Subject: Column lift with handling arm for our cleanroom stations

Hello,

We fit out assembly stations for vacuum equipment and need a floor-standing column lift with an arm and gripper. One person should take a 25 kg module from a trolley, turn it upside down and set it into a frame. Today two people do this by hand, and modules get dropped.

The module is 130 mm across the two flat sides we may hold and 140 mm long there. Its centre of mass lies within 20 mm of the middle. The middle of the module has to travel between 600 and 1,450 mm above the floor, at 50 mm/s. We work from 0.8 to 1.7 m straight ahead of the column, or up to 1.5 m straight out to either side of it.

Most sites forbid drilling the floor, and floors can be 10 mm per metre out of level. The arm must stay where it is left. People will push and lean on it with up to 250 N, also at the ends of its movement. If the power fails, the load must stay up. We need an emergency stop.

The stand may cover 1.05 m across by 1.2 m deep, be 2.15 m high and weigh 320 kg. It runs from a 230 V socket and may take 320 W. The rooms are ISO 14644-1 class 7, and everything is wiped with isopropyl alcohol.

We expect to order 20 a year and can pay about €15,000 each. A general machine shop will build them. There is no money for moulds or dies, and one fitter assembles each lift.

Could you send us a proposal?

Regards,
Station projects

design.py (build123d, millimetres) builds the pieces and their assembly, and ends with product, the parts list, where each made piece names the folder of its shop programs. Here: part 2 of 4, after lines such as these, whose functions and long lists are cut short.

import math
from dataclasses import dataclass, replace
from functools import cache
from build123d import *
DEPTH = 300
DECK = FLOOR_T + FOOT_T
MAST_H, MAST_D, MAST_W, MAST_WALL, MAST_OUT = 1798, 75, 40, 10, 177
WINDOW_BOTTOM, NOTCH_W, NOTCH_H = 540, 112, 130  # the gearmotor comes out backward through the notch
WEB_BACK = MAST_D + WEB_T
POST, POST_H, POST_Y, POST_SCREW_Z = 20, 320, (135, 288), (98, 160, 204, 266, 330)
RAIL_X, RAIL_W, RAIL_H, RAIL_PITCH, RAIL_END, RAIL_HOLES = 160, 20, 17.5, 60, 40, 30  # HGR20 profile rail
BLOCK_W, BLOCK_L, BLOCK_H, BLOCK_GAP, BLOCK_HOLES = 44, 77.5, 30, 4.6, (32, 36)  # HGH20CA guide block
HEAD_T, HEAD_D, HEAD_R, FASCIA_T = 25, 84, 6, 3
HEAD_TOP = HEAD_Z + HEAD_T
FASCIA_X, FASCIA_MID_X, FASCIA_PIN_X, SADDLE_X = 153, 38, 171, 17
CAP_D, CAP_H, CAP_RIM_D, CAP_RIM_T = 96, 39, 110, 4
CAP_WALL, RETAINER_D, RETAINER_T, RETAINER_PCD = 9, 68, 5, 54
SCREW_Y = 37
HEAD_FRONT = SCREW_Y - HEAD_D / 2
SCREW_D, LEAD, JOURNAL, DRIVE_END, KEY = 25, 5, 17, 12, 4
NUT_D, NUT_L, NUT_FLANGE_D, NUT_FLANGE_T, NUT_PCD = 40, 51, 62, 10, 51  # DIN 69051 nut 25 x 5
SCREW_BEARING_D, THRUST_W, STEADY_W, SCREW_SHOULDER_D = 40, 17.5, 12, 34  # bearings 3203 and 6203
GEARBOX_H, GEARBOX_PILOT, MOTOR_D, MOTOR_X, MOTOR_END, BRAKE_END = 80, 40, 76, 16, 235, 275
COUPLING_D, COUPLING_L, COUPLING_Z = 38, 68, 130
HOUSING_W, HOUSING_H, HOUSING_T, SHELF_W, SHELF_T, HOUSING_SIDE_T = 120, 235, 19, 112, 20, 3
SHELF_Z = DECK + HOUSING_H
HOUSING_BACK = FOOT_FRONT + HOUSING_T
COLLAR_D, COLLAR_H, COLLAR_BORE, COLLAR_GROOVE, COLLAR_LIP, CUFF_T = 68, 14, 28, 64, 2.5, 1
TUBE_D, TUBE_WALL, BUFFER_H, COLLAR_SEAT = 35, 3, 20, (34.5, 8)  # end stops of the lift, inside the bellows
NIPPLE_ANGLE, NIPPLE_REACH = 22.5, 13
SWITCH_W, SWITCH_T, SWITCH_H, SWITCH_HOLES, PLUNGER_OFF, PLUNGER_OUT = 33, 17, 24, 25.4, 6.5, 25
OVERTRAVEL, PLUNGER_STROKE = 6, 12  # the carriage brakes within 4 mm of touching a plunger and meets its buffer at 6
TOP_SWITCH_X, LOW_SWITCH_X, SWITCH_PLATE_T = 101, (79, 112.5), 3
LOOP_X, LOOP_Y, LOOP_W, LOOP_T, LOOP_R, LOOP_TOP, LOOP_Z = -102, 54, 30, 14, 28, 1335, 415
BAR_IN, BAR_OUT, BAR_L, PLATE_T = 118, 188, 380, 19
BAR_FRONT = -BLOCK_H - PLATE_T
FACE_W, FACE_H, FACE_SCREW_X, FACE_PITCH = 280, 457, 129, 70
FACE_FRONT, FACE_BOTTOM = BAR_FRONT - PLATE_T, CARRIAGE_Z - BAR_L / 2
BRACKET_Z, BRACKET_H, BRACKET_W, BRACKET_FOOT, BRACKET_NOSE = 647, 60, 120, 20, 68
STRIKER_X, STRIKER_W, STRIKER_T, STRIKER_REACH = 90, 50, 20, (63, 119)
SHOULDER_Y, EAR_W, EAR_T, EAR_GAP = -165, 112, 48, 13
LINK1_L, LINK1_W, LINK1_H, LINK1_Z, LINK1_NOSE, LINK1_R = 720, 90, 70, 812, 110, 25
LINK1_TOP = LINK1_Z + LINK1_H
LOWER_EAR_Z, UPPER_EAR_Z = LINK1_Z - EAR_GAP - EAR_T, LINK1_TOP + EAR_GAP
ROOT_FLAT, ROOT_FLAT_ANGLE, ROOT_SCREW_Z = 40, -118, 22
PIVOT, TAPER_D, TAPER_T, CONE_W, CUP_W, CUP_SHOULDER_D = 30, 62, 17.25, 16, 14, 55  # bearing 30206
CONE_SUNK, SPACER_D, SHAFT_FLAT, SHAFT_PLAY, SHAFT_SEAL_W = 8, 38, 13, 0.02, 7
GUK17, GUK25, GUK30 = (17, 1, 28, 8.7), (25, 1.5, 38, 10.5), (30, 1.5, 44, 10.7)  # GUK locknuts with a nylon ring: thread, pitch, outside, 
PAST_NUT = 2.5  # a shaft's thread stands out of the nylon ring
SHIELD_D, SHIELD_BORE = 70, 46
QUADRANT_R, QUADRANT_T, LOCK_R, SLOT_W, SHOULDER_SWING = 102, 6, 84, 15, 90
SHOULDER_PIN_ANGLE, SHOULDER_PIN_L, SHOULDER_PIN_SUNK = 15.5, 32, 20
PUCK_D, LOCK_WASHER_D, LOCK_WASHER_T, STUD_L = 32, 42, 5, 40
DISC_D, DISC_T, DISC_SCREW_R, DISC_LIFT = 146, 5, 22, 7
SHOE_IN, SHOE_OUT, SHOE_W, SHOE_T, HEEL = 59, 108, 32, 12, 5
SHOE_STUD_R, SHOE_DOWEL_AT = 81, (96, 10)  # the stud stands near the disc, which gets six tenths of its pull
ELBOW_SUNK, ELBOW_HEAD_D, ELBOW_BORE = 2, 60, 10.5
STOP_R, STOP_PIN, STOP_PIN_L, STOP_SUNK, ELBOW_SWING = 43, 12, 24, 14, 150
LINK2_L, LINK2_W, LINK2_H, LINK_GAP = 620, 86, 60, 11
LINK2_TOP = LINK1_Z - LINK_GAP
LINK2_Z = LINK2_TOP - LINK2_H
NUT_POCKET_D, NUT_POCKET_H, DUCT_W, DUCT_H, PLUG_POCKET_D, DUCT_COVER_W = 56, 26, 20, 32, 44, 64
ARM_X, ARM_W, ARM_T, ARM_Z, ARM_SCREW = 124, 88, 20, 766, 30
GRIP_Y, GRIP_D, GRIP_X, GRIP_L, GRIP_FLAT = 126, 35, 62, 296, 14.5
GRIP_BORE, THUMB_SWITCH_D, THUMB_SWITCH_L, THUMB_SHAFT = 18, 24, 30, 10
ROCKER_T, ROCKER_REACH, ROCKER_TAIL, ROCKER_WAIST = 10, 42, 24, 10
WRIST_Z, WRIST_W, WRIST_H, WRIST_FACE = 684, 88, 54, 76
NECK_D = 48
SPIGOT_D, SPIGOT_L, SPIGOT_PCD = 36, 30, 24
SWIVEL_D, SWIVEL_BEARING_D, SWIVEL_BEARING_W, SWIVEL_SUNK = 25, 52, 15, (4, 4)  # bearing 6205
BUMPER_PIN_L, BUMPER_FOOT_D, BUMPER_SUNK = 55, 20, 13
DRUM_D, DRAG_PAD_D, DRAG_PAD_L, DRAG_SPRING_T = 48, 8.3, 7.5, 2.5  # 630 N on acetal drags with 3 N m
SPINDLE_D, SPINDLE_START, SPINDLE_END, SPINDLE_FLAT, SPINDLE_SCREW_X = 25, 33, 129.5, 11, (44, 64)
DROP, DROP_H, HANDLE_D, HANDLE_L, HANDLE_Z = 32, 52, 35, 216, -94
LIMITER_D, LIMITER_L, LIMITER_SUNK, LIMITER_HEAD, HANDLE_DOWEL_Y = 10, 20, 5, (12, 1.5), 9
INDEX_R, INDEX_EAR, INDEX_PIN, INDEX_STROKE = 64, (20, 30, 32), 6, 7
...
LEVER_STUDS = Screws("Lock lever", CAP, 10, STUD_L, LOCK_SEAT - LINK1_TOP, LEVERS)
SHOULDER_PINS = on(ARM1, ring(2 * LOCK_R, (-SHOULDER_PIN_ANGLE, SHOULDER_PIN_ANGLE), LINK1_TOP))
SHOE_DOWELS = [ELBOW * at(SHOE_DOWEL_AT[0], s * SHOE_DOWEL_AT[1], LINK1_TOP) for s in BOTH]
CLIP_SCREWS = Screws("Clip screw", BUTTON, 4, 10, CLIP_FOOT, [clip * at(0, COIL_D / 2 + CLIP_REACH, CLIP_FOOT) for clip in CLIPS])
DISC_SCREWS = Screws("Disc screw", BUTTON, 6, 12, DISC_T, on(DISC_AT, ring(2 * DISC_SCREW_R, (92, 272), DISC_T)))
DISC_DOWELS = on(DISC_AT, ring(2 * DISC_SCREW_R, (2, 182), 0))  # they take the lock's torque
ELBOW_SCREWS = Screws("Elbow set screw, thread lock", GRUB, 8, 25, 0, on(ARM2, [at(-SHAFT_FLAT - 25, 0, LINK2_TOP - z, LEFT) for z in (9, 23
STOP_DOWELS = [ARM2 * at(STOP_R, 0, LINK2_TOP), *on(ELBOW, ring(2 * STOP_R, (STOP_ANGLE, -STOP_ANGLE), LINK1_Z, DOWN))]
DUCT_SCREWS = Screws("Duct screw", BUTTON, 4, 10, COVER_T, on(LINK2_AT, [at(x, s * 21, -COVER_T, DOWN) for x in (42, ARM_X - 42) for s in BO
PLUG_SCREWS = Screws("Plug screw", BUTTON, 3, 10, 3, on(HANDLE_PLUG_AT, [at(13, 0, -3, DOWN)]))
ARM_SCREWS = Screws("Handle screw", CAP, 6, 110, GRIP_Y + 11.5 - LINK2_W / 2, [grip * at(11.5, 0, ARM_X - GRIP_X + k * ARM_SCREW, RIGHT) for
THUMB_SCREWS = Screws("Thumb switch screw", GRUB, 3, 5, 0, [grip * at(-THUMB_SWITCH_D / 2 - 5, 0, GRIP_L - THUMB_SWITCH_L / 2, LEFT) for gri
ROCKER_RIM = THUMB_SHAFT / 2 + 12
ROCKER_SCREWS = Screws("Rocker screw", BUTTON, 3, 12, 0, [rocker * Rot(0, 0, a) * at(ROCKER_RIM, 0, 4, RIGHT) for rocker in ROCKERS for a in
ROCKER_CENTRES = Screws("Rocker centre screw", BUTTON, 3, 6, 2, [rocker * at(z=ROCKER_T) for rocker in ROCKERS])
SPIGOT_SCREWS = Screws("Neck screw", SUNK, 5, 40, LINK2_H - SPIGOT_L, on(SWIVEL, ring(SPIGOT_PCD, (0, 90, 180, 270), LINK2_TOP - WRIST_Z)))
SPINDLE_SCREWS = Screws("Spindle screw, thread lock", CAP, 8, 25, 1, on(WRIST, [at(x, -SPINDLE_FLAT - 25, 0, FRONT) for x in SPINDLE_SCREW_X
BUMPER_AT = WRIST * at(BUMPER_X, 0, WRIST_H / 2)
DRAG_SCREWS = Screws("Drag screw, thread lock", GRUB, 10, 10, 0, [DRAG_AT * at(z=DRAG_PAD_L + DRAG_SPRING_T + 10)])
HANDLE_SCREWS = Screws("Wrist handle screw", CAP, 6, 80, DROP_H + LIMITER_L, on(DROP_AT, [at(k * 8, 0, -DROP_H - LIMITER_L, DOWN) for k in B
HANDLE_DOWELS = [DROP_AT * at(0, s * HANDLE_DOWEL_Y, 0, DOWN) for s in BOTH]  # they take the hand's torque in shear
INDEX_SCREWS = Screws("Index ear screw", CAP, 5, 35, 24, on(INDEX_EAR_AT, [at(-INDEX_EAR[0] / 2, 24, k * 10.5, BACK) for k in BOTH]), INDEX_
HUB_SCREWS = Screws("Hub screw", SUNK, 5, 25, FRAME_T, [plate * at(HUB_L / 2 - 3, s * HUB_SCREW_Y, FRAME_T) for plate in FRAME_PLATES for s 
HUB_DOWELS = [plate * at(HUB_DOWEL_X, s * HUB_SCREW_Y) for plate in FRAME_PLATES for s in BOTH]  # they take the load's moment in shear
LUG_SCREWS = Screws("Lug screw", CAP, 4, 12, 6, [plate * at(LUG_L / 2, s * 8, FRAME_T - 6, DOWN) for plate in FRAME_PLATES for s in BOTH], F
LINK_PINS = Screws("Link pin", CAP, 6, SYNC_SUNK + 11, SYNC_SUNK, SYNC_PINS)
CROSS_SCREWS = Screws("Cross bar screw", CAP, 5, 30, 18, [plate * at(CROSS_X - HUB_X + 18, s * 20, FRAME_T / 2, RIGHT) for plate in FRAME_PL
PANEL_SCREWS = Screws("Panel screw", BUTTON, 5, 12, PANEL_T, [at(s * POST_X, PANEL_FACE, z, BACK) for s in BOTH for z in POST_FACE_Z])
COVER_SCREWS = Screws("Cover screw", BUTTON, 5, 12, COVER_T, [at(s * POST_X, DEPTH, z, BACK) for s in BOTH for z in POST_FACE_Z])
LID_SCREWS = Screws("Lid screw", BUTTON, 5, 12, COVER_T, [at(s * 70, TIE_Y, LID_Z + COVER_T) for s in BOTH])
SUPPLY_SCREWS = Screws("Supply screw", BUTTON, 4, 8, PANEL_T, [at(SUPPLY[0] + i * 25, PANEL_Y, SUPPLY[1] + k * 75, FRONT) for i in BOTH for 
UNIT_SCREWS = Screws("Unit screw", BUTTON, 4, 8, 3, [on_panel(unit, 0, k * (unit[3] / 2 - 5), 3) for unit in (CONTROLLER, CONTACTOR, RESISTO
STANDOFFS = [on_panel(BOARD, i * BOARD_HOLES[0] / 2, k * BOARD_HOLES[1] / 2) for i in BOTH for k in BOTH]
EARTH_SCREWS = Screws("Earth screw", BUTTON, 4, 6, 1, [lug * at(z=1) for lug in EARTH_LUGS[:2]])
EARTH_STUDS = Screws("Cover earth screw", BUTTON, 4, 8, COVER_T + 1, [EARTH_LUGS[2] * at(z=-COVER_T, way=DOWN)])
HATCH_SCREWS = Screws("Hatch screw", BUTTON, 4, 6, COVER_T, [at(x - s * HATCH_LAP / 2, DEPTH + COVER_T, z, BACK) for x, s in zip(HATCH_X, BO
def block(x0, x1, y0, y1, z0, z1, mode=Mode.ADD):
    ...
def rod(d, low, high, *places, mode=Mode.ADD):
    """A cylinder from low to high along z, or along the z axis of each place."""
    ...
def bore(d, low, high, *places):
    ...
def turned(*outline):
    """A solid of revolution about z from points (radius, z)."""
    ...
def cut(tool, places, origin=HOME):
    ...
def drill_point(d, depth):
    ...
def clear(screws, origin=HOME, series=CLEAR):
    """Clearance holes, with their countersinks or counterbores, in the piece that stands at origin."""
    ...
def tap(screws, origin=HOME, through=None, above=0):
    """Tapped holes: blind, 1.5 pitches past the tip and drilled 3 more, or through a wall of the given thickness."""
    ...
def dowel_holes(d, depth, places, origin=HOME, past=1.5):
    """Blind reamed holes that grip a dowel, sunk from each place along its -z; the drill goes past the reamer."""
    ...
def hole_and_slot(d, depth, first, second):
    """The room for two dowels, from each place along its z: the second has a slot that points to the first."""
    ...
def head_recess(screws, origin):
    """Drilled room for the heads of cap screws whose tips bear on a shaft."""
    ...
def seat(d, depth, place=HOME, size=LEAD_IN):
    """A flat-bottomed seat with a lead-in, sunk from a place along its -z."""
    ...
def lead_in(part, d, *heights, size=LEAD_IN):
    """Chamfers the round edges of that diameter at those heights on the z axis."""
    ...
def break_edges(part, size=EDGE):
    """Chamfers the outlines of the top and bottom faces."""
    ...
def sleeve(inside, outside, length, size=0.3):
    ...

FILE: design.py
def make_post():
    with BuildPart() as part:
        block(-POST / 2, POST / 2, -POST / 2, POST / 2, 0, POST_H)
        tap(POST_FEET, POSTS[0])
        tap(POST_SCREWS.some(0, len(POST_SCREW_Z)), POSTS[0], through=POST)
        tap(PANEL_SCREWS, POSTS[0], through=POST)
    return part.part


def make_tie_bar():
    with BuildPart() as part:
        Box(2 * MAST_OUT, POST, POST)
        tap(TIE_SCREWS, TIE_AT)
        tap(LID_SCREWS, TIE_AT, through=POST)
    return part.part


def make_head_beam():
    with BuildPart() as part:
        block(-MAST_OUT, MAST_OUT, -HEAD_D / 2, HEAD_D / 2, 0, HEAD_T)
        fillet(part.edges().filter_by(Axis.Z).group_by(Axis.Y)[-1], HEAD_R)
        bore(SCREW_SHOULDER_D, 0, HEAD_T)
        seat(SCREW_BEARING_D, THRUST_W, at(z=HEAD_T))
        clear(HEAD_SCREWS, HEAD_AT)
        clear(CAP_SCREWS, HEAD_AT)
        bore(5 + PIN_PLAY, HEAD_T, 2 * HEAD_T, *on(HEAD_AT.inverse(), HEAD_DOWELS))
        for screws in (RETAINER_SCREWS, COLLAR_SCREWS, FASCIA_SCREWS):
            tap(screws, HEAD_AT)
    return part.part


def make_head_block():
    with BuildPart() as part:
        block(-MAST_W, 0, HEAD_FRONT, HEAD_FRONT + HEAD_D, -HEAD_T / 2, HEAD_T / 2)
        fillet(part.edges().filter_by(Axis.Z).group_by(Axis.Y)[-1].sort_by(Axis.X)[-1], HEAD_R)
        clear(HEAD_SCREWS, HEAD_BLOCKS[0])
        bore(5 + PIN_PLAY, 0, HEAD_T, HEAD_BLOCKS[0].inverse() * HEAD_DOWELS[1])
        tap(FASCIA_SCREWS, HEAD_BLOCKS[0])
    return part.part


def make_fascia():
    with BuildPart() as part:
        with BuildSketch(Plane.XZ):
            RectangleRounded(2 * MAST_OUT, 2 * HEAD_T, 4)
            with GridLocations(2 * FASCIA_PIN_X, HEAD_T + 3, 2, 2):
                Circle(1.6, mode=CUT)
        extrude(amount=FASCIA_T)
        for screws in (FASCIA_SCREWS, TOP_SWITCH_SCREWS, SADDLE_SCREWS):
            clear(screws, FASCIA_AT)
    return part.part


def make_bearing_retainer():
    with BuildPart() as part:
        rod(RETAINER_D, 0, RETAINER_T)
        bore(SCREW_SHOULDER_D, 0, RETAINER_T)
        clear(RETAINER_SCREWS, CAP_AT)
    return part.part


def make_top_cap():
    with BuildPart() as part:
        rod(CAP_RIM_D, 0, CAP_RIM_T)
        rod(CAP_D, 0, CAP_H)
        lead_in(part, CAP_D, CAP_H, size=2)
        bore(CAP_D - 2 * CAP_WALL, 0, CAP_H - CAP_WALL)
        tap(CAP_SCREWS, CAP_AT)
    return part.part


def make_housing_front():
    with BuildPart() as part:
        block(-HOUSING_W / 2, HOUSING_W / 2, 0, HOUSING_T, 0, HOUSING_H)
        tap(HOUSING_FEET, HOUSING_AT)
        clear(SHELF_FRONT, HOUSING_AT)
    return part.part


def make_bearing_shelf():
    with BuildPart() as part:
        block(-SHELF_W / 2, SHELF_W / 2, HOUSING_BACK - SCREW_Y, MAST_D - SCREW_Y, -SHELF_T, 0)
        bore(SCREW_SHOULDER_D, -SHELF_T, 0)
        seat(SCREW_BEARING_D, STEADY_W + 2)  # the lower bearing floats 1 mm each way
        for screws in (SHELF_FRONT, SHELF_REAR, HOUSING_SCREWS, COLLAR_SCREWS):
            tap(screws, SHELF_AT)
    return part.part


def make_housing_side():
    half = (MAST_D - HOUSING_BACK) / 2 - 0.5
    with BuildPart() as part:
        block(0, HOUSING_SIDE_T, -half, half, 0.5, HOUSING_H)
        clear(HOUSING_SCREWS, HOUSING_SIDES[0])
    return part.part


def make_bellows_collar():
    with BuildPart() as part:
        rod(COLLAR_GROOVE, 0, COLLAR_H)  # the clip draws the cuff into this groove
        rod(COLLAR_D, 0, COLLAR_LIP, HOME, at(z=COLLAR_H - COLLAR_LIP))
        lead_in(part, COLLAR_D, 0, COLLAR_H)
        bore(COLLAR_BORE, 0, COLLAR_H)
        seat(*COLLAR_SEAT, at(z=COLLAR_H))  # for a stop tube or a buffer
        clear(COLLAR_SCREWS.some(0, 2), COLLARS[0])
        bore(10.5, 0, COLLAR_H, *ring(NUT_PCD, NUT_HOLES, 0))  # room for the heads of the ball nut's screws
    return part.part


def make_stop_tube():
    foot, ramp = COLLAR_SEAT[0] + 0.06, COLLAR_SEAT[1] + 1
    with BuildPart() as part:
        with BuildSketch(Plane.XZ):
            Polygon((0, 0), (foot / 2, 0), (foot / 2, ramp), (TUBE_D / 2, ramp + 1), (TUBE_D / 2, TUBE_L), (0, TUBE_L), align=None)
        revolve(axis=Axis.Z)
        lead_in(part, foot, 0)
        bore(TUBE_D - 2 * TUBE_WALL, 0, TUBE_L)
    return part.part


def make_switch_plate():
    with BuildPart() as part:
        with BuildSketch(Plane.XZ):
            RectangleRounded(78, 44, 4)
        extrude(amount=SWITCH_PLATE_T)
        clear(LOW_SWITCH_SCREWS, SWITCH_PLATE_AT)
    return part.part


def make_electrics_panel():
    with BuildPart() as part:
        with BuildSketch(Plane.XZ):
            with Locations((0, sum(PANEL_Z) / 2)):
                RectangleRounded(PANEL_W, PANEL_Z[1] - PANEL_Z[0], 4)
            with Locations((0, DECK)):
                RectangleRounded(NOTCH_W + 4, 2 * NOTCH_H, 6, mode=CUT)
            with Locations(PANEL_GROMMET):
                Circle(GROMMET_HOLE / 2, mode=CUT)
        extrude(amount=-PANEL_T)
        clear(PANEL_SCREWS, PANEL_AT)
        clear(SUPPLY_SCREWS, PANEL_AT)
        tap(UNIT_SCREWS, PANEL_AT, through=PANEL_T)
        tap(EARTH_SCREWS.some(0, 1), PANEL_AT, through=PANEL_T)
        bore(3, -PANEL_T, 0, *on(PANEL_AT.inverse(), STANDOFFS))
    return part.part


COVER_W, COVER_H, COVER_R, COVER_LID = 2 * MAST_OUT - 2, LID_Z + COVER_T - DECK, 2.5, DEPTH - WEB_BACK - 1
VENT, VENT_Z = (70, 4), (*range(200, 260, 12), *range(350, 410, 12))
HATCH_W, HATCH_MID = HATCH_X[1] - HATCH_X[0], sum(HATCH_X) / 2


def make_rear_cover():
    with BuildPart() as part:
        with BuildSketch(Plane.YZ) as section:
            Polygon((0, 1), (0, COVER_H), (-COVER_LID, COVER_H), (-COVER_LID, COVER_H - COVER_T), (-COVER_T, COVER_H - COVER_T), (-COVER_T, 1), align=None)
            fillet(section.vertices().sort_by_distance((0, COVER_H, 0))[0], COVER_R + COVER_T)
            fillet(section.vertices().sort_by_distance((-COVER_T, COVER_H - COVER_T, 0))[0], COVER_R)
        extrude(amount=COVER_W / 2, both=True)
        with BuildSketch(Plane.XZ):
            with Locations(*((-112, z) for z in VENT_Z)):
                SlotOverall(*VENT)
            with Locations((HATCH_MID, 0)):
                RectangleRounded(HATCH_W - 2 * HATCH_LAP, 2 * (HATCH_TOP - DECK - HATCH_LAP), 10)
            with Locations((CORD_INLET[0], CORD_INLET[1] - DECK)):
                Circle(8.1)  # M16 gland
            with Locations((FUSE_AT[0], FUSE_AT[1] - DECK)):
                Circle(6.3)  # 5 x 20 fuse holder
            with Locations((ISOLATOR_AT[0], ISOLATOR_AT[1] - DECK)):
                Rectangle(19.2, 12.9)  # rocker switch
        extrude(amount=COVER_T, mode=CUT)
        bore(GROMMET_HOLE, COVER_H - COVER_T, COVER_H, *(at(x, y - DEPTH) for x, y in LID_GROMMETS))
        bore(CLINCH_HOLE, -2 * COVER_T, -COVER_T, *on(COVER_AT.inverse(), HATCH_SCREWS.places))
        for screws in (COVER_SCREWS, LID_SCREWS, EARTH_STUDS):
            clear(screws, COVER_AT)
    return part.part


def make_rear_hatch():  # reaches board, controller and gearmotor with every cable left in place
    with BuildPart() as part:
        with BuildSketch(Plane.XZ):
            with Locations((HATCH_MID, 1)):
                RectangleRounded(HATCH_W, HATCH_TOP - DECK - 1, 4, align=(Align.CENTER, Align.MIN))
            with Locations(*((HATCH_MID + s * 45, z) for s in BOTH for z in VENT_Z)):
                SlotOverall(*VENT, mode=CUT)
        extrude(amount=-COVER_T)
        clear(HATCH_SCREWS, COVER_AT)
    return part.part


def make_interlock_board():
    with BuildPart() as part:
        with BuildSketch():
            Rectangle(*BOARD[2:4])
            with GridLocations(*BOARD_HOLES, 2, 2):
                Circle(1.6, mode=CUT)
        extrude(amount=BOARD[4])
    return part.part


# ---------------------------------------------------------------- carriage
def make_side_bar():
    with BuildPart() as part:
        with BuildSketch(Plane.XZ), Locations(((BAR_IN + BAR_OUT) / 2 - RAIL_X, 0)):
            RectangleRounded(BAR_OUT - BAR_IN, BAR_L, 4)
        extrude(amount=PLATE_T)
        clear(BLOCK_SCREWS.some(0, 8), BARS[1])
        tap(FACE_SCREWS, BARS[1], through=PLATE_T)
        clear(BOX_SCREWS, BARS[1])
        bore(CABLE_WAY, BAR_IN - RAIL_X, BAR_OUT - RAIL_X, at(0, -PLATE_T / 2, 0, RIGHT))
    return part.part


def make_face_plate():
    with BuildPart() as part:
        with BuildSketch(Plane.XZ), Locations((0, FACE_H / 2)):
            RectangleRounded(FACE_W, FACE_H, 4)
        extrude(amount=PLATE_T)
        clear(FACE_SCREWS, FACE_AT)
        clear(EAR_BOLTS, FACE_AT)
        for pair in (EAR_DOWELS[:2], EAR_DOWELS[2:]):
            hole_and_slot(8, PLATE_T, *on(FACE_AT.inverse(), pair))
        tap(BRACKET_SCREWS, FACE_AT)
        tap(STRIKER_SCREWS, FACE_AT)
    return part.part


def make_nut_bracket():
    back = BAR_FRONT - SCREW_Y
    with BuildPart() as part:
        with BuildSketch() as plan:
            Circle(BRACKET_NOSE / 2)
            Rectangle(BRACKET_NOSE, -back, align=(Align.CENTER, Align.MAX))
            with Locations((0, back + BRACKET_FOOT / 2)):
                Rectangle(BRACKET_W, BRACKET_FOOT)
            fillet(plan.vertices().filter_by(lambda v: abs(v.Y - back - BRACKET_FOOT) < 0.1 and abs(v.X) < BRACKET_NOSE / 2 + 0.1), 11)
        extrude(amount=BRACKET_H)
        seat(NUT_D, BRACKET_H, at(way=DOWN))
        clear(BRACKET_SCREWS, BRACKET_AT)
        for screws in (NUT_SCREWS, NUT_COLLAR_SCREWS, COLLAR_SCREWS, LOOP_LOW_SCREWS):
            tap(screws, BRACKET_AT)
    return part.part


def striker(reach, origin):
    with BuildPart() as part:
        block(-STRIKER_W / 2, STRIKER_W / 2, 0, reach, -STRIKER_T / 2, STRIKER_T / 2)
        clear(STRIKER_SCREWS, origin)
    return part.part


def make_upper_striker():
    return striker(STRIKER_REACH[0], TOP_STRIKERS[0])


def make_lower_striker():
    return striker(STRIKER_REACH[1], LOW_STRIKER)


def ear(origin):
    """The face toward the link is z = 0; the bearing goes in from the other one."""
    with BuildPart() as part:
        with BuildSketch():
            Circle(EAR_W / 2)
            Rectangle(EAR_W, FACE_FRONT - SHOULDER_Y, align=(Align.CENTER, Align.MIN))
        extrude(amount=EAR_T)
        break_edges(part)
        seat(CUP_SHOULDER_D, EAR_T, at(way=DOWN))  # in the lower ear it takes the shaft seal
        seat(TAPER_D - RING_PRESS, CONE_SUNK + TAPER_T, at(z=EAR_T))
        tap(EAR_BOLTS, origin)
        tap(QUADRANT_SCREWS, origin)
        dowel_holes(8, 13, EAR_DOWELS, origin)
    return part.part


def make_upper_ear():
    return ear(UPPER_EAR_AT)


def make_lower_ear():
    return ear(LOWER_EAR_AT)


def make_bearing_shield():
    with BuildPart() as part:
        rod(SHIELD_D, 0, 1.5)
        rod(TAPER_D + 0.05, -3.5, 0)  # pressed into the ear
        lead_in(part, TAPER_D + 0.05, -3.5)
        bore(SHIELD_BORE, -3.5, 1.5)
    return part.part


def arc_slot(radius, width, middle, swing, pin):
    """A slot round the origin whose ends stop a pin at +-swing from its middle."""
    half = swing - math.degrees((width - pin) / 2 / radius)
    with BuildSketch() as slot:
        with BuildLine(mode=Mode.PRIVATE) as path:
            CenterArc((0, 0), radius, middle - half, 2 * half)
        SlotArc(path.wire(), width)
    return slot.sketch


def make_shoulder_quadrant():
    with BuildPart() as part:
        with BuildSketch():
            Circle(QUADRANT_R)
            with Locations((0, FACE_FRONT - SHOULDER_Y - 1)):
                Rectangle(2 * QUADRANT_R, QUADRANT_R, align=(Align.CENTER, Align.MIN), mode=CUT)
            Circle(PIVOT / 2 + 1, mode=CUT)  # keeps the upper bearing's grease in
            add(arc_slot(LOCK_R, SLOT_W, -90, SHOULDER_SWING + SHOULDER_PIN_ANGLE, STOP_PIN), mode=CUT)
        extrude(amount=QUADRANT_T)
        clear(QUADRANT_SCREWS, QUADRANT_AT)
    return part.part


# ---------------------------------------------------------------- arm
def make_shoulder_shaft():
    length, d = SHOULDER_SHAFT_Z[1] - SHOULDER_SHAFT_Z[0], PIVOT - SHAFT_PLAY
    end = length + GUK30[3] + PAST_NUT
    with BuildPart() as part:
        rod(GUK30[2], -GUK30[3], -1)
        rod(SPACER_D, -1, 0)
        rod(d, 0, end)  # M30 x 1.5 at the end
        lead_in(part, d, end, size=1.2)
        lead_in(part, GUK30[2], -GUK30[3])
        block(SHAFT_FLAT, PIVOT, -PIVOT, PIVOT, length / 2 - ROOT_SCREW_Z - 7, length / 2 + ROOT_SCREW_Z + 7, CUT)
    return part.part


def make_shoulder_spacer():  # under the link only, so that the locknut sets the bearings
    return sleeve(PIVOT + 0.2, SPACER_D, SHOULDER_SPACER_L)


def make_lock_puck():  # faced at assembly to the gap under the quadrant
    return sleeve(10.2, PUCK_D, UPPER_EAR_Z - QUADRANT_T - LINK1_TOP, LEAD_IN)


def make_lock_washer():
    with BuildPart() as part:
        rod(LOCK_WASHER_D, 0, LOCK_WASHER_T)
        lead_in(part, LOCK_WASHER_D, LOCK_WASHER_T)
        rod(SLOT_W - 1, 1 - QUADRANT_T, 0)  # runs in the quadrant's slot, between the stop pins
        bore(10.2, -QUADRANT_T, LOCK_WASHER_T)
    return part.part


def make_upper_link():
    root = LINK1_AT.inverse() * ROOT * at(z=LINK1_Z)
    with BuildPart() as part:
        with BuildSketch() as plan:
            Rectangle(LINK1_L + LINK1_NOSE, LINK1_W, align=(Align.MIN, Align.CENTER))
            fillet(plan.vertices().group_by(Axis.X)[-1], LINK1_R)
            Circle(LINK1_W / 2)
            with Locations(root * at(ROOT_FLAT + 5)):
                Rectangle(10, LINK1_W / 2, mode=CUT)
        extrude(amount=LINK1_H)
        break_edges(part)
        for z, way in ((LINK1_H, UP), (0, DOWN)):
            seat(PIVOT, LINK1_H, at(0, 0, z, way))
            seat(TAPER_D - RING_PRESS, ELBOW_SUNK + TAPER_T, at(LINK1_L, 0, z, way))
        bore(CUP_SHOULDER_D, 0, LINK1_H, at(LINK1_L))
        dowel_holes(STOP_PIN, STOP_SUNK, STOP_DOWELS[1:], LINK1_AT)
        dowel_holes(STOP_PIN, SHOULDER_PIN_SUNK, SHOULDER_PINS, LINK1_AT)
        head_recess(ROOT_SCREWS, LINK1_AT)
        tap(ROOT_SCREWS, LINK1_AT, through=20)
        tap(LEVER_STUDS, LINK1_AT, above=10)
        tap(CLIP_SCREWS, LINK1_AT)
        dowel_holes(5, 10, SHOE_DOWELS, LINK1_AT)
    return part.part


ELBOW_SHAFT_L, ELBOW_HEAD_T = DISC_Z - ELBOW_NUT_Z + GUK30[3] + PAST_NUT, DISC_LIFT + 0.5


def make_elbow_shaft():
    d, under_head = PIVOT - SHAFT_PLAY, LINK1_TOP - ELBOW_SUNK - DISC_Z
    with BuildPart() as part:
        rod(ELBOW_HEAD_D, -ELBOW_HEAD_T, 0)
        rod(36, under_head, 0)
        rod(d, -ELBOW_SHAFT_L, 0)  # M30 x 1.5 at the end
        lead_in(part, d, -ELBOW_SHAFT_L, size=1.2)
        bore(ELBOW_BORE, -ELBOW_SHAFT_L, 0)
        bore(12, -10, 0)  # M12 x 1.5 for the gland
        block(-PIVOT, -SHAFT_FLAT, -PIVOT, PIVOT, LINK2_TOP - DISC_Z - 28, LINK2_TOP - DISC_Z - 4, CUT)
        tap(DISC_SCREWS, DISC_AT, through=ELBOW_HEAD_T)
        bore(5 - PIN_PRESS, -ELBOW_HEAD_T, 0, *on(DISC_AT.inverse(), DISC_DOWELS))
    return part.part


def make_elbow_spacer():
    with BuildPart() as part:
        rod(ELBOW_HEAD_D, 0, LINK_GAP - 1)
        rod(SPACER_D, 0, LINK_GAP + ELBOW_SUNK)
        bore(PIVOT + 0.2, 0, LINK_GAP + ELBOW_SUNK)
        lead_in(part, PIVOT + 0.2, 0, LINK_GAP + ELBOW_SUNK, size=0.3)
    return part.part

def make_elbow_disc():
    with BuildPart() as part:
        rod(DISC_D, 0, DISC_T)
        bore(22, 0, DISC_T)
        clear(DISC_SCREWS, DISC_AT)
        bore(5 + PIN_PLAY, 0, DISC_T, *on(DISC_AT.inverse(), DISC_DOWELS))
    return part.part


def shoe(height, heel):
    with BuildPart() as part:
        with BuildSketch(), Locations(((SHOE_IN + SHOE_OUT) / 2, 0)):
            RectangleRounded(SHOE_OUT - SHOE_IN, SHOE_W, 2)
        extrude(amount=height + heel)
        if heel:
            block(SHOE_IN, SHOE_OUT - HEEL, -SHOE_W, SHOE_W, height, height + heel, CUT)
        bore(10.5, 0, height, at(SHOE_STUD_R))
        bore(5.1, 0, height, *on(LOWER_SHOE_AT.inverse(), SHOE_DOWELS))
    return part.part


def make_lower_shoe():
    return shoe(DISC_LIFT, DISC_T)


def make_upper_shoe():
    return shoe(SHOE_T, 0)


def make_fore_link():
    with BuildPart() as part:
        with BuildSketch(), Locations((LINK2_L / 2, 0)):
            SlotCenterToCenter(LINK2_L, LINK2_W)
        extrude(amount=LINK2_H)
        break_edges(part)
        seat(PIVOT, LINK2_H, at(z=LINK2_H))
        seat(SPIGOT_D, SPIGOT_L + 1, at(LINK2_L, 0, 0, DOWN))
        bore(NUT_POCKET_D, 0, NUT_POCKET_H)
        with BuildSketch() as duct:
            with Locations((ARM_X / 2, 0)):
                Rectangle(ARM_X, DUCT_W)
            with Locations((ARM_X, 0)):
                Circle(PLUG_POCKET_D / 2)
            Circle(NUT_POCKET_D / 2)
        extrude(amount=NUT_POCKET_H, mode=CUT)
        bore(PLUG_POCKET_D, 0, DUCT_H, at(ARM_X))
        bore(CABLE_WAY, -LINK2_W / 2, LINK2_W / 2, at(ARM_X, 0, ARM_Z - LINK2_Z, BACK))
        clear(SPIGOT_SCREWS, LINK2_AT)
        tap(ELBOW_SCREWS, LINK2_AT, through=27, above=6)
        for screws in (ARM_SCREWS, DUCT_SCREWS, PLUG_SCREWS):
            tap(screws, LINK2_AT)
        dowel_holes(STOP_PIN, STOP_SUNK, STOP_DOWELS[:1], LINK2_AT)
    return part.part


def make_duct_cover():
    with BuildPart() as part:
        with BuildSketch(), Locations((ARM_X / 2, 0)):
            SlotCenterToCenter(ARM_X, DUCT_COVER_W)
        extrude(amount=-COVER_T)
        clear(DUCT_SCREWS, LINK2_AT)
    return part.part


def make_handle_arm():
    length = GRIP_Y - GRIP_FLAT - LINK2_W / 2
    with BuildPart() as part:
        block(-ARM_W / 2, ARM_W / 2, 0, length, -ARM_T / 2, ARM_T / 2)
        bore(CABLE_WAY, 0, length, at(way=BACK))
        clear(ARM_SCREWS, ARMS[0])
    return part.part


def make_grip():
    """Along z from its closed end; +x points away from the link."""
    middle = ARM_X - GRIP_X
    with BuildPart() as part:
        rod(GRIP_D, 0, GRIP_L)
        lead_in(part, GRIP_D, 0, size=2)
        cut(turned((0, 0), (GRIP_BORE / 2, 0), *drill_point(GRIP_BORE, GRIP_L - middle + 8)), [at(z=GRIP_L)])
        seat(THUMB_SWITCH_D, THUMB_SWITCH_L, at(z=GRIP_L))
        block(-GRIP_D, -GRIP_FLAT, -GRIP_D, GRIP_D, middle - ARM_W / 2 - 0.2, middle + ARM_W / 2 + 0.2, CUT)
        bore(CABLE_WAY, 0, GRIP_D, at(0, 0, middle, LEFT))
        clear(ARM_SCREWS.some(0, 2), GRIPS[0])
        tap(THUMB_SCREWS, GRIPS[0], through=6, above=1)
    return part.part


def make_thumb_rocker():
    waist = (ROCKER_REACH + GRIP_D / 2) / 2 - 3
    with BuildPart() as part:
        with BuildSketch() as outline:
            with BuildLine():
                for s in BOTH:
                    ThreePointArc((9, s * 14), (waist, s * ROCKER_WAIST / 2), (ROCKER_REACH - 1.5, s * ROCKER_TAIL / 2))
                    Line((ROCKER_REACH - 1.5, s * ROCKER_TAIL / 2), (ROCKER_REACH, s * (ROCKER_TAIL / 2 - 1.5)))
                ThreePointArc((ROCKER_REACH, 1.5 - ROCKER_TAIL / 2), (ROCKER_REACH - 6, 0), (ROCKER_REACH, ROCKER_TAIL / 2 - 1.5))
                Line((9, -14), (9, 14))
            make_face()
            Circle(GRIP_D / 2)
            fillet(outline.vertices().filter_by(lambda v: 5 < v.X < 17), 6)
            with PolarLocations(ROCKER_RIM - 0.2 + 1, 3, start_angle=90, angular_range=270):
                Rectangle(2, 12, mode=CUT)
        extrude(amount=ROCKER_T)
        seat(THUMB_SHAFT, ROCKER_T - 2, at(way=DOWN), 0.3)
        clear(ROCKER_CENTRES, ROCKERS[0])
        tap(ROCKER_SCREWS.some(0, 3), ROCKERS[0], through=13)
    return part.part


# ---------------------------------------------------------------- wrist
SWIVEL_END = SWIVEL_BEARING_Z[1] - GUK25[3] - PAST_NUT


def make_wrist_shaft():
    shoulder, top = SWIVEL_BEARING_Z[0] + SWIVEL_BEARING_W, NECK_TOP + SPIGOT_L
    with BuildPart() as part:
        rod(SPIGOT_D - SHAFT_PLAY, NECK_TOP, top)
        rod(NECK_D, WRIST_H / 2 + 0.5, NECK_TOP)
        rod(32, shoulder, NECK_TOP)
        rod(SWIVEL_D, SWIVEL_END, shoulder)  # M25 x 1.5 at the end
        lead_in(part, SWIVEL_D, SWIVEL_END, size=1.2)
        lead_in(part, SPIGOT_D - SHAFT_PLAY, top)
        tap(SPIGOT_SCREWS, SWIVEL)
    return part.part


def make_swivel_drum():  # clamped between the inner rings
    with BuildPart() as part:
        rod(32, 0, DRUM_L)
        rod(DRUM_D, 0.5, DRUM_L - 0.5)
        bore(SWIVEL_D + 0.05, 0, DRUM_L)
        lead_in(part, SWIVEL_D + 0.05, 0, DRUM_L, size=0.3)
    return part.part


def make_drag_pad():
    return make_dowel(DRAG_PAD_D, DRAG_PAD_L)


def make_wrist_block():
    with BuildPart() as part:
        with BuildSketch():
            Circle(WRIST_W / 2)
            Rectangle(WRIST_FACE, WRIST_W, align=(Align.MIN, Align.CENTER))
        extrude(amount=WRIST_H / 2, both=True)
        break_edges(part)
        bore(SWIVEL_BEARING_D - 6, -WRIST_H / 2, WRIST_H / 2)
        bore(SWIVEL_BEARING_D - RING_PRESS, 0, SWIVEL_BEARING_Z[0] + SWIVEL_BEARING_W)  # the block hangs on the upper bearing
        seat(SWIVEL_BEARING_D + SHAFT_PLAY, WRIST_H / 2 + SWIVEL_BEARING_Z[0], at(z=-WRIST_H / 2, way=DOWN))  # the lower outer ring floats
        seat(SPINDLE_D, WRIST_FACE - SPINDLE_START, at(WRIST_FACE, way=RIGHT))
        head_recess(SPINDLE_SCREWS, WRIST)
        tap(SPINDLE_SCREWS, WRIST, through=25)
        seat(BUMPER_FOOT_D - RING_PRESS, BUMPER_SUNK, WRIST.inverse() * BUMPER_AT)
        tap(DRAG_SCREWS, WRIST, through=WRIST_W / 2 - DRUM_D / 2)
        for screws in (HANDLE_SCREWS, INDEX_SCREWS):
            tap(screws, WRIST)
        dowel_holes(6, 11, HANDLE_DOWELS, WRIST, past=0.5)
    return part.part


def make_swivel_stop_pin():  # hardened to 50 HRC; its wide foot spreads the blow in the aluminium
    top = BUMPER_PIN_L - BUMPER_SUNK
    with BuildPart() as part:
        rod(BUMPER_FOOT_D, -BUMPER_SUNK, 0)
        rod(STOP_PIN, 0, top)
        lead_in(part, STOP_PIN, 0, top, size=1)
        lead_in(part, BUMPER_FOOT_D, -BUMPER_SUNK)
    return part.part


def make_roll_spindle():
    d = SPINDLE_D - SHAFT_PLAY
    with BuildPart() as part:
        rod(d, SPINDLE_START, SPINDLE_END)  # M25 x 1.5 at the end
        lead_in(part, d, SPINDLE_START, SPINDLE_END, size=1.2)
        block(-SPINDLE_D, -SPINDLE_FLAT, -SPINDLE_D, SPINDLE_D, SPINDLE_SCREW_X[0] - 4.5, SPINDLE_SCREW_X[1] + 4.5, CUT)
    return part.part


def make_thrust_washer():
    """The roll brake's friction face; it bears on the hub itself and clears the bush's slippery flange."""
    length = HUB_X - WRIST_FACE
    with BuildPart() as part:
        rod(THRUST_D, 0, length)
        lead_in(part, THRUST_D, 0, length, size=0.3)
        bore(SPINDLE_D + 0.2, 0, length)
        bore(ROLL_BUSH[2] + 1, length - ROLL_BUSH[3] - 0.5, length)
    return part.part


def make_handle_bracket():
    with BuildPart() as part:
        block(-DROP / 2, DROP / 2, -DROP / 2, DROP / 2, -DROP_H, 0)
        clear(HANDLE_SCREWS, DROP_AT)
        dowel_holes(6, 11, [HANDLE_DOWELS[0] * FLIP], DROP_AT)
        hole_and_slot(6, 11, *on(DROP_AT.inverse(), HANDLE_DOWELS))
        for place in on(DROP_AT.inverse(), HANDLE_SCREWS.places):  # the handle's sleeves stand in these seats as ring dowels
            seat(LIMITER_D + 0.1, LIMITER_SUNK, place * at(z=-LIMITER_L))
    return part.part


def make_wrist_handle():
    flat = -WRIST_H / 2 - DROP_H - HANDLE_Z
    with BuildPart() as part:
        rod(HANDLE_D, 0, HANDLE_L)
        lead_in(part, HANDLE_D, 0, HANDLE_L, size=2)
        block(-HANDLE_D, HANDLE_D, flat, HANDLE_D, HANDLE_L - DROP - 0.2, HANDLE_L, CUT)
        sleeves = on(HANDLE_AT.inverse(), HANDLE_SCREWS.places)  # steel sleeves keep the screws' preload off the plastic
        bore(LIMITER_D, -LIMITER_L, 0, *sleeves)
        bore(LIMITER_HEAD[0] + 0.5, -LIMITER_HEAD[1], HANDLE_D, *sleeves)
    return part.part


def make_index_ear():
    with BuildPart() as part:
        block(-INDEX_EAR[0], 0, 0, INDEX_EAR[1], -INDEX_EAR[2] / 2 - 1, INDEX_EAR[2] / 2 + 1)
        bore(12, -INDEX_EAR[0], 0, INDEX_EAR_AT.inverse() * INDEX_AT)  # M12 x 1.5
        clear(INDEX_SCREWS, INDEX_EAR_AT)
    return part.part


# ---------------------------------------------------------------- gripper
def make_hub():
    with BuildPart() as part:
        block(0, HUB_L, -FRAME_W / 2, FRAME_W / 2, -HUB_H / 2, HUB_H / 2)
        bore(HUB_RECESS[0], HUB_L - HUB_RECESS[1], HUB_L, ALONG_ROLL)
        for place in on(HUB_AT.inverse(), ROLL_BUSHES):
            seat(ROLL_BUSH[0] + 0.01, HUB_L - HUB_RECESS[1], place, 1)  # 28 H7, as ISO 3547 asks
        tap(HUB_SCREWS, HUB_AT)
        dowel_holes(6, 11, HUB_DOWELS, HUB_AT, past=0.5)
    return part.part


def make_frame_plate():
    with BuildPart() as part:
        block(0, CROSS_X - HUB_X, -FRAME_W / 2, FRAME_W / 2, 0, FRAME_T)
        bore(ROD_D + 3, 0, FRAME_T, at(round(TAIL_X) - HUB_X))
        clear(HUB_SCREWS, FRAME_PLATES[0])
        hole_and_slot(6, FRAME_T, *on(FRAME_PLATES[0].inverse(), HUB_DOWELS[:2]))
        clear(LUG_SCREWS, FRAME_PLATES[0])
        tap(CROSS_SCREWS, FRAME_PLATES[0])
    return part.part


def make_index_lug():
    """The sprung index pin rides up either ramp and drops into the hole."""
    half = [(0, LUG_LAND / 2), ((LUG_W - LUG_LAND) / 2 * sin(LUG_RAMP) / cos(LUG_RAMP), LUG_W / 2), (LUG_L, LUG_W / 2)]
    with BuildPart() as part:
        with BuildSketch() as plan:
            Polygon(*((x, -y) for x, y in half), *half[::-1], align=None)
            fillet(plan.vertices().group_by(Axis.X)[-1], 3)
        extrude(amount=LUG_H)
        bore(INDEX_PIN + 0.1, 0, LUG_L, at(0, 0, INDEX_R - HUB_H / 2 - FRAME_T, RIGHT))
        tap(LUG_SCREWS, LUGS[0])
    return part.part


def make_cross_bar():
    with BuildPart() as part:
        with BuildSketch(Plane.XZ):
            SlotCenterToCenter(2 * FULCRUM_Z, CROSS_T, rotation=90)
        extrude(amount=TONGUE / 2, both=True)
        Box(CROSS_T, FRAME_W, CROSS_H)
        for s in BOTH:
            for k, way in zip(BOTH, (FRONT, BACK)):
                seat(JAW_PIN - RING_PRESS, TONGUE, at(0, k * TONGUE / 2, s * FULCRUM_Z, way), 0.3)
        clear(CROSS_SCREWS, CROSS_AT)
    return part.part


def jaw(k):
    """The fulcrum is the origin, the blade lies along +x and +z points away from the work."""
    tip = JAW_L - JAW_TIP / 2
    with BuildPart() as part:
        with BuildSketch(Plane.XZ) as side:
            with BuildLine():
                for s in BOTH:
                    Polyline((-TAIL, s * JAW_H / 2), (JAW_STEP[0], s * JAW_H / 2), (JAW_STEP[1], s * BLADE_H / 2), (tip, s * JAW_TIP / 2))
                ThreePointArc((tip, JAW_TIP / 2), (JAW_L, 0), (tip, -JAW_TIP / 2))
                ThreePointArc((-TAIL, JAW_H / 2), (-TAIL - JAW_H / 2, 0), (-TAIL, -JAW_H / 2))
            make_face()
            fillet(side.vertices().filter_by(lambda v: 0 < v.X < JAW_STEP[1] + 1), 20)
        extrude(amount=FRAME_W / 2, both=True)
        with BuildSketch() as plan:
            half = [(-2 * TAIL, FRAME_W / 2), (JAW_STEP[0], FRAME_W / 2), (JAW_STEP[1], BLADE_T / 2), (JAW_L + 5, BLADE_T / 2)]
            Polygon(*((x, -y) for x, y in half), *half[::-1], align=None)
            fillet(plan.vertices().filter_by(lambda v: 0 < v.X < JAW_L), 10)
            with Locations((-TAIL, 0)):
                RectangleRounded(2 * (TAIL + FORK_END), FORK, 5.5, mode=CUT)
            with Locations((JAW_L, 0)):
                SlotOverall(2 * (JAW_L - PAD_PIN_X + 20), PAD_SLOT, mode=CUT)
        extrude(amount=JAW_H, both=True, mode=Mode.INTERSECT)
        for x in (0, -TAIL):
            for s, way in zip(BOTH, (FRONT, BACK)):
                seat(JAW_BUSH_D, FRAME_W, at(x, s * FRAME_W / 2, 0, way), 0.3)
        bore(6 - PIN_PRESS, -BLADE_T, BLADE_T, at(PAD_PIN_X, way=BACK))
        seat(SYNC_PIN, SYNC_SUNK, JAWS[k].inverse() * SYNC_PINS[k], 0.3)  # the shoulder, not the thread, takes the link's pull
        tap(LINK_PINS.some(k, k + 1), JAWS[k], through=k * FRAME_W / 2)
    return part.part


def make_upper_jaw():
    return jaw(0)


def make_lower_jaw():
    return jaw(1)


JAW_BUSH_L = (FRAME_W - TONGUE) / 2 - 0.2


def make_jaw_bush():
    return sleeve(JAW_PIN + 0.2, JAW_BUSH_D + 0.1, JAW_BUSH_L)  # the press fit closes the bore by 0.1


def trunnion(hole):
    """Along z; the rod crosses it along y, between two flats."""
    with BuildPart() as part:
        rod(TRUNNION_D, -TONGUE / 2, TONGUE / 2)
        rod(JAW_PIN, -FRAME_W / 2, FRAME_W / 2)
        lead_in(part, JAW_PIN, -FRAME_W / 2, FRAME_W / 2)
        for s in BOTH:
            block(-TRUNNION_D, TRUNNION_D, s * TRUNNION_FLAT, s * TRUNNION_D, -TONGUE, TONGUE, CUT)
        bore(hole, -TRUNNION_D, TRUNNION_D, at(way=BACK))
    return part.part


def make_rod_trunnion():
    return trunnion(ROD_STEM + 0.2)


def make_toggle_trunnion():
    return trunnion(TOGGLE_NOSE)  # M14 x 1.5


def make_push_rod():
    """It is screwed tight onto the plunger's end face with thread lock, so that the faces, not the stud, take the hand's moment."""
    with BuildPart() as part:
        with BuildSketch(Plane.XZ):
            Polygon((0, PLUNGER_TOP), (PLUNGER_D / 2, PLUNGER_TOP), (ROD_D / 2, PLUNGER_TOP + 12), (ROD_D / 2, ROD_SHOULDER), (0, ROD_SHOULDER), align=None)
        revolve(axis=Axis.Z)
        rod(ROD_STUD[0], PLUNGER_TOP - ROD_STUD[1], PLUNGER_TOP)  # M6
        lead_in(part, ROD_STUD[0], PLUNGER_TOP - ROD_STUD[1], size=0.7)
        tap(Screws("Rod stem", GRUB, ROD_STEM, STEM_SUNK, 0, [at(z=ROD_SHOULDER)]))
    return part.part


def make_crossed_link():
    with BuildPart() as part:
        with BuildSketch(Plane.XZ):
            SlotCenterToCenter(SYNC_L, SYNC_W, rotation=90)
            with GridLocations(0, SYNC_L, 1, 2):
                Circle((SYNC_BUSH - PIN_PRESS) / 2, mode=CUT)
        extrude(amount=-SYNC_T)
    return part.part


def make_jaw_pad():
    """Its pin is the origin; the hooks point to -z."""
    face, toe, end = -PAD_BACK - PAD_T, -PAD_BACK - HOOK_H, PAD_L / 2
    with BuildPart() as part:
        with BuildSketch(Plane.XZ) as outline:
            half = [(end, -PAD_BACK), (end, toe), (end - HOOK_W + 5, toe), (end - HOOK_W, toe + 6), (end - HOOK_W, face)]
            Polygon(*half[::-1], *((-x, z) for x, z in half), align=None)
            fillet(outline.vertices().filter_by(lambda v: abs(v.Y - face) < 0.1), 3.5)
            fillet(outline.vertices().group_by(Axis.Y)[-1], 2)
        extrude(amount=BLADE_T / 2, both=True)
        with BuildSketch(Plane.XZ) as lug:
            root, slope = PAD_ROOT / 2, 30
            with BuildLine():
                Polyline((-8 * cos(slope), 8 * sin(slope)), (-root, -PAD_BACK), (-root - 6, -PAD_BACK), (-root - 6, -PAD_BACK - 2),
                         (root + 6, -PAD_BACK - 2), (root + 6, -PAD_BACK), (root, -PAD_BACK), (8 * cos(slope), 8 * sin(slope)))
                ThreePointArc((8 * cos(slope), 8 * sin(slope)), (0, 8), (-8 * cos(slope), 8 * sin(slope)))
            make_face()
            fillet(lug.vertices().filter_by(lambda v: abs(v.Y + PAD_BACK) < 0.1 and abs(v.X) < root + 1), 3.5)
            Circle(3.05, mode=CUT)
        extrude(amount=PAD_LUG / 2, both=True)
    return part.part


def make_pad_facing():
    with BuildPart() as part:
        block(-FACING_L / 2, FACING_L / 2, -BLADE_T / 2, BLADE_T / 2, -FACING_T, 0)
    return part.part


# ---------------------------------------------------------------- bought parts, to their catalogue sizes
def hexagon(across, low, high, mode=Mode.ADD):
    with BuildSketch(Plane.XY.offset(low)) as sketch:
        RegularPolygon(across / 2, 6, major_radius=False)
    extrude(sketch.sketch, high - low, mode=mode)


@cache
def make_screw(head, d, length):
    r, tip = d / 2, min(0.12 * d, 0.6)
    shank = [(r, tip - length), (r - tip, -length), (0, -length)]
    if head == CAP:
        rim, top, key = {3: 2.75, 4: 3.5, 5: 4.25, 6: 5, 8: 6.5, 10: 8}[d], d, {3: 2.5, 4: 3, 5: 4, 6: 5, 8: 6, 10: 8}[d]
        outline = [(0, d), (rim - 0.09 * d, d), (rim, 0.9 * d), (rim, 0), (r, 0)]
    elif head == BUTTON:
        rim, top, key = {3: 2.85, 4: 3.8, 5: 4.75, 6: 5.25, 8: 7, 10: 8.75}[d], 0.55 * d, {3: 2, 4: 2.5, 5: 3, 6: 4, 8: 5, 10: 6}[d]
        outline = [(0, top), (0.42 * rim, top), (0.7 * rim, 0.75 * top), (0.9 * rim, 0.4 * top), (rim, 0.15 * top), (rim, 0), (r, 0)]
    elif head == SUNK:
        top, key, outline = 0, {3: 2, 4: 2.5, 5: 3, 8: 5}[d], [(0, 0), (1.12 * d, 0), (r, -0.62 * d)]
    else:
        top, key, outline = 0, r, [(0, 0), (r, 0)]
    with BuildPart() as part:
        add(turned(*outline, *shank))
        hexagon(key, top - (0.55 if head in (CAP, GRUB) else 0.33) * d, top, CUT)
    return part.part


def fitted(screws):
    return [place * make_screw(screws.head, screws.d, screws.length) for place in screws.places]


def make_ring(inside, outside, width):  # also wave and disc springs, at their fitted height
    with BuildPart() as part:
        rod(outside, 0, width)
        bore(inside, 0, width)
    return part.part


def make_dowel(d, length):
    with BuildPart() as part:
        rod(d, 0, length)
        lead_in(part, d, 0, length, size=d / 10)
    return part.part


def make_nut(d, across, height):
    with BuildPart() as part:
        hexagon(across, 0, height)
        bore(d, 0, height)
    return part.part


def make_nyloc_nut():  # ISO 7040 M8
    with BuildPart() as part:
        hexagon(13, 0, 6.8)
        rod(12.2, 0, 9.2)
        lead_in(part, 12.2, 9.2, size=0.9)
        bore(8, 0, 9.2)
    return part.part


def make_clinch_nut():  # M4
    with BuildPart() as part:
        rod(7.9, 0, 2)
        rod(CLINCH_HOLE, -0.9, 0)
        bore(4, -0.9, 2)
    return part.part


def make_locknut(d, pitch, outside, width):
    with BuildPart() as part:
        rod(outside, 0, width)
        lead_in(part, outside, width, size=2)
        bore(d, 0, width)
        with PolarLocations(outside / 2, 4):
            Box(4, 5, 2 * width, mode=CUT)
    return part.part


def ball_bearing(inside, outside, width):
    """Inner and outer ring."""
    split = inside + 0.32 * (outside - inside)
    return make_ring(inside, split, width), make_ring(split + 0.5, outside, width)


def make_cone():
    """Inner ring of a 30206 with its rollers; its back face is z = 0."""
    return turned((PIVOT / 2, 0), (22, 0), (22, -1), (27.8, -3.25), (24.3, -CONE_W), (PIVOT / 2, -CONE_W))


def make_cup():
    return turned((28, CUP_W - TAPER_T), (TAPER_D / 2, CUP_W - TAPER_T), (TAPER_D / 2, -TAPER_T), (24.15, -TAPER_T))


def rail_section(play):
    half = [(RAIL_W / 2, 0), (RAIL_W / 2, -5), (7, -7.5), (7, -10.5), (RAIL_W / 2, -13), (RAIL_W / 2, -15.5), (8, -RAIL_H)]
    with BuildSketch() as section:
        Polygon(*half[::-1], *((-x, y) for x, y in half), align=None)
        if play:
            offset(amount=play, kind=Kind.INTERSECTION)
    return section.sketch


def make_rail():
    with BuildPart() as part:
        extrude(rail_section(0), MAST_H, dir=UP)
        clear(RAIL_SCREWS.some(0, RAIL_HOLES), RAILS[0])
    return part.part


def make_guide_block():
    with BuildPart() as part:
        block(-BLOCK_W / 2, BLOCK_W / 2, -BLOCK_H, -BLOCK_GAP, -25.25, 25.25)
        block(0.5 - BLOCK_W / 2, BLOCK_W / 2 - 0.5, 0.7 - BLOCK_H, -BLOCK_GAP, -BLOCK_L / 2, BLOCK_L / 2)
        extrude(rail_section(0.03), BLOCK_L, both=True, mode=CUT)
        tap(BLOCK_SCREWS.some(0, 4), BLOCKS[0], through=6.5)
        with Locations((0, 6 - BLOCK_H, BLOCK_L / 2)):
            add(nipple_head())
    return part.part


def nipple_head():
    """The cone head of a DIN 71412 grease nipple."""
    return turned((0, 0), (4, 0), (4, 4), (2.4, 6), (2.4, 8), (3.25, 9.5), (2, 12), (0, 12))


def make_grease_nipple():  # DIN 71412 C
    with BuildPart() as part:
        rod(6, -5, 0)
        rod(8, 0, NIPPLE_REACH)
        block(-4.5, 4.5, -4.5, 4.5, NIPPLE_REACH - 4.5, NIPPLE_REACH + 4.5)
        with Locations(at(0, 4.5, NIPPLE_REACH, BACK)):
            add(nipple_head())
    return part.part


MOTOR_Z = GEARBOX_H / 2 + 2


def make_gearmotor():
    axis = at(MOTOR_X, -SCREW_Y, MOTOR_Z, BACK)
    with BuildPart() as part:
        with BuildSketch(), Locations((9, 11)):
            RectangleRounded(82, 74, 6)
        extrude(amount=GEARBOX_H)
        rod(GEARBOX_PILOT - SHAFT_PLAY, -3, 0)
        rod(44, GEARBOX_H, GEARBOX_H + 4)
        rod(MOTOR_D, 84, MOTOR_END, axis)
        rod(MOTOR_D - 6, MOTOR_END, BRAKE_END, axis)  # the spring-applied brake
        block(MOTOR_X - 14, MOTOR_X + 14, 160, 192, MOTOR_Z, MOTOR_Z + MOTOR_D / 2 + 10)  # plug for motor and brake
        bore(DRIVE_END + 0.1, 20, GEARBOX_H + 4)
        clear(MOTOR_SCREWS, MOTOR_AT)
    return part.part


KEY_L, KEY_Z = 20, (COUPLING_Z + 16, COUPLING_Z + COUPLING_L - 16)


def make_key():  # DIN 6885 A
    with BuildPart() as part:
        with BuildSketch(Plane.YZ.offset(DRIVE_END / 2 - 2.5)):
            SlotOverall(KEY_L, KEY, rotation=90)
        extrude(amount=KEY)
    return part.part


def make_gearmotor_shaft():
    with BuildPart() as part:
        rod(DRIVE_END, 20.5, COUPLING_Z + 30 - DECK)
        cut(make_key(), [at(z=KEY_Z[0] - DECK)])
    return part.part


def make_coupling():
    with BuildPart() as part:
        rod(COUPLING_D, 0, COUPLING_L)
        lead_in(part, COUPLING_D, 0, COUPLING_L, size=1)
        bore(DRIVE_END, 0, COUPLING_L)
        block(0, DRIVE_END / 2 + 1.8, -KEY / 2, KEY / 2, 0, COUPLING_L, CUT)
        tap(COUPLING_SCREWS, SCREW_AXIS * at(z=COUPLING_Z), through=13, above=2)
    return part.part


SCREW_TOP = HEAD_TOP + GUK17[3] + PAST_NUT


def make_ball_screw():  # bought with its ends machined
    with BuildPart() as part:
        rod(DRIVE_END, COUPLING_Z + COUPLING_L - 30, SHELF_Z)
        rod(JOURNAL, SHELF_Z - 2 * SHELF_T, SCREW_TOP)
        rod(SCREW_D - 3, SHELF_Z - 1, HEAD_TOP - THRUST_W)
        rod(SCREW_D, SHELF_Z + 3, HEAD_TOP - THRUST_W - 4)
        cut(make_key(), [at(z=KEY_Z[1])])
    return part.part


def make_ball_nut():
    with BuildPart() as part:
        rod(NUT_FLANGE_D, 0, NUT_FLANGE_T)
        rod(NUT_D - SHAFT_PLAY, NUT_FLANGE_T - NUT_L, 0)
        for s in BOTH:
            block(-NUT_FLANGE_D, NUT_FLANGE_D, s * 24, s * NUT_FLANGE_D, 0, NUT_FLANGE_T, CUT)
        bore(SCREW_D + 0.1, -NUT_L, NUT_L)
        bore(CLEAR[6], 0, NUT_FLANGE_T, *ring(NUT_PCD, (0, 180, *NUT_HOLES), 0))
        bore(6, -7, 0, NUT_AT.inverse() * NIPPLE_AT)  # M6 grease port
    return part.part


def make_bellows(crest, root, folds, ends):
    """Polyurethane folds between two cuffs that lie in the collars' grooves."""
    length, cuff, groove = ends[1] - ends[0], COLLAR_D / 2, COLLAR_GROOVE / 2
    start, end = COLLAR_H + 1, length - COLLAR_H - 1
    step = (end - start) / (2 * folds)
    wall = 0.5 * math.hypot(step, (crest - root) / 2) / step

    def neck(base, t):
        low, high = base + COLLAR_LIP + t, base + COLLAR_H - COLLAR_LIP - t
        return [(cuff + t, low), (groove + t, low), (groove + t, high), (cuff + t, high)]

    def side(t, inward, lip):
        pleats = [((root if k % 2 else crest) / 2 - inward, start + k * step) for k in range(1, 2 * folds)]
        return [(cuff + t, 0), *neck(0, t), (cuff + t, start - lip), *pleats, (cuff + t, end + lip), *neck(length - COLLAR_H, t), (cuff + t, length)]

    return turned(*side(CUFF_T, 0, 0), *side(0, wall, 0.6)[::-1])


def make_limit_switch():
    """Its plunger stands on the top face, z = 0."""
    with BuildPart() as part:
        block(-SWITCH_W / 2, SWITCH_W / 2, -SWITCH_T / 2, SWITCH_T / 2, -SWITCH_H, 0)
        bore(CLEAR[3], -SWITCH_T, SWITCH_T, *(at(k * SWITCH_HOLES / 2, 0, -SWITCH_SCREW_Z, BACK) for k in BOTH))
        bore(8.1, -PLUNGER_STROKE - 1, 0, at(-PLUNGER_OFF))
    return part.part


def make_switch_plunger():
    with BuildPart() as part:
        rod(8, -1, PLUNGER_OUT - 7, at(-PLUNGER_OFF))
        rod(5, 0, PLUNGER_OUT, at(-PLUNGER_OFF))
    return part.part


def make_cable_saddle():
    with BuildPart() as part:
        block(-SADDLE_X - 4, SADDLE_X + 4, 0, 6, -4, 4)
        bore(3, 0, 6, *(at(s * SADDLE_X, way=BACK) for s in BOTH))
    return part.part


SLEEVE_TOPS, CLIP_WALL = (LOOP_TOP - LOOP_Z, LOOP_LOW_TOP - LOOP_Z), 1.5


def make_cable_sleeve():
    """A woven sleeve that hangs in a loop and carries the cable to the carriage; the origin is the middle of the bend."""
    with BuildPart() as part:
        for wide, thick, mode in ((LOOP_W, LOOP_T, Mode.ADD), (LOOP_W - 2, LOOP_T - 2, CUT)):
            with BuildSketch(Plane.XZ):
                Circle(LOOP_R + thick / 2)
                Circle(LOOP_R - thick / 2, mode=CUT)
                Rectangle(4 * LOOP_R, 2 * LOOP_R, align=(Align.CENTER, Align.MIN), mode=CUT)
                for s, top in zip(BOTH, SLEEVE_TOPS):
                    with Locations((s * LOOP_R, top / 2)):
                        Rectangle(thick, top)
            extrude(amount=wide / 2, both=True, mode=mode)
    return part.part

def sleeve_clip(side):
    low, high = SLEEVE_TOPS[side > 0] - LOOP_END, SLEEVE_TOPS[side > 0]
    x0, x1, foot = side * LOOP_R - LOOP_T / 2, side * LOOP_R + LOOP_T / 2, -BRACKET_NOSE / 2 - LOOP_X - LOOP_R
    with BuildPart() as part:
        block(x0 - CLIP_WALL, x1 + CLIP_WALL, -LOOP_W / 2 - CLIP_WALL, LOOP_W / 2 + CLIP_WALL, low, high)
        if side < 0:
            block(x0 - CLIP_WALL, x1 + CLIP_WALL, 0, MAST_D - LOOP_Y, low, high)
            tap(LOOP_TOP_SCREWS, LOOP_AT, through=5)
        else:
            block(x1, foot, -LOOP_W / 2 - CLIP_WALL, LOOP_W / 2 + CLIP_WALL, low, high)
            block(foot - LOOP_FOOT, foot, SCREW_Y - LOOP_Y - 29, 0, low, high)
            clear(LOOP_LOW_SCREWS, LOOP_AT)
        block(x0, x1, -LOOP_W / 2, LOOP_W / 2, low, high, CUT)
    return part.part
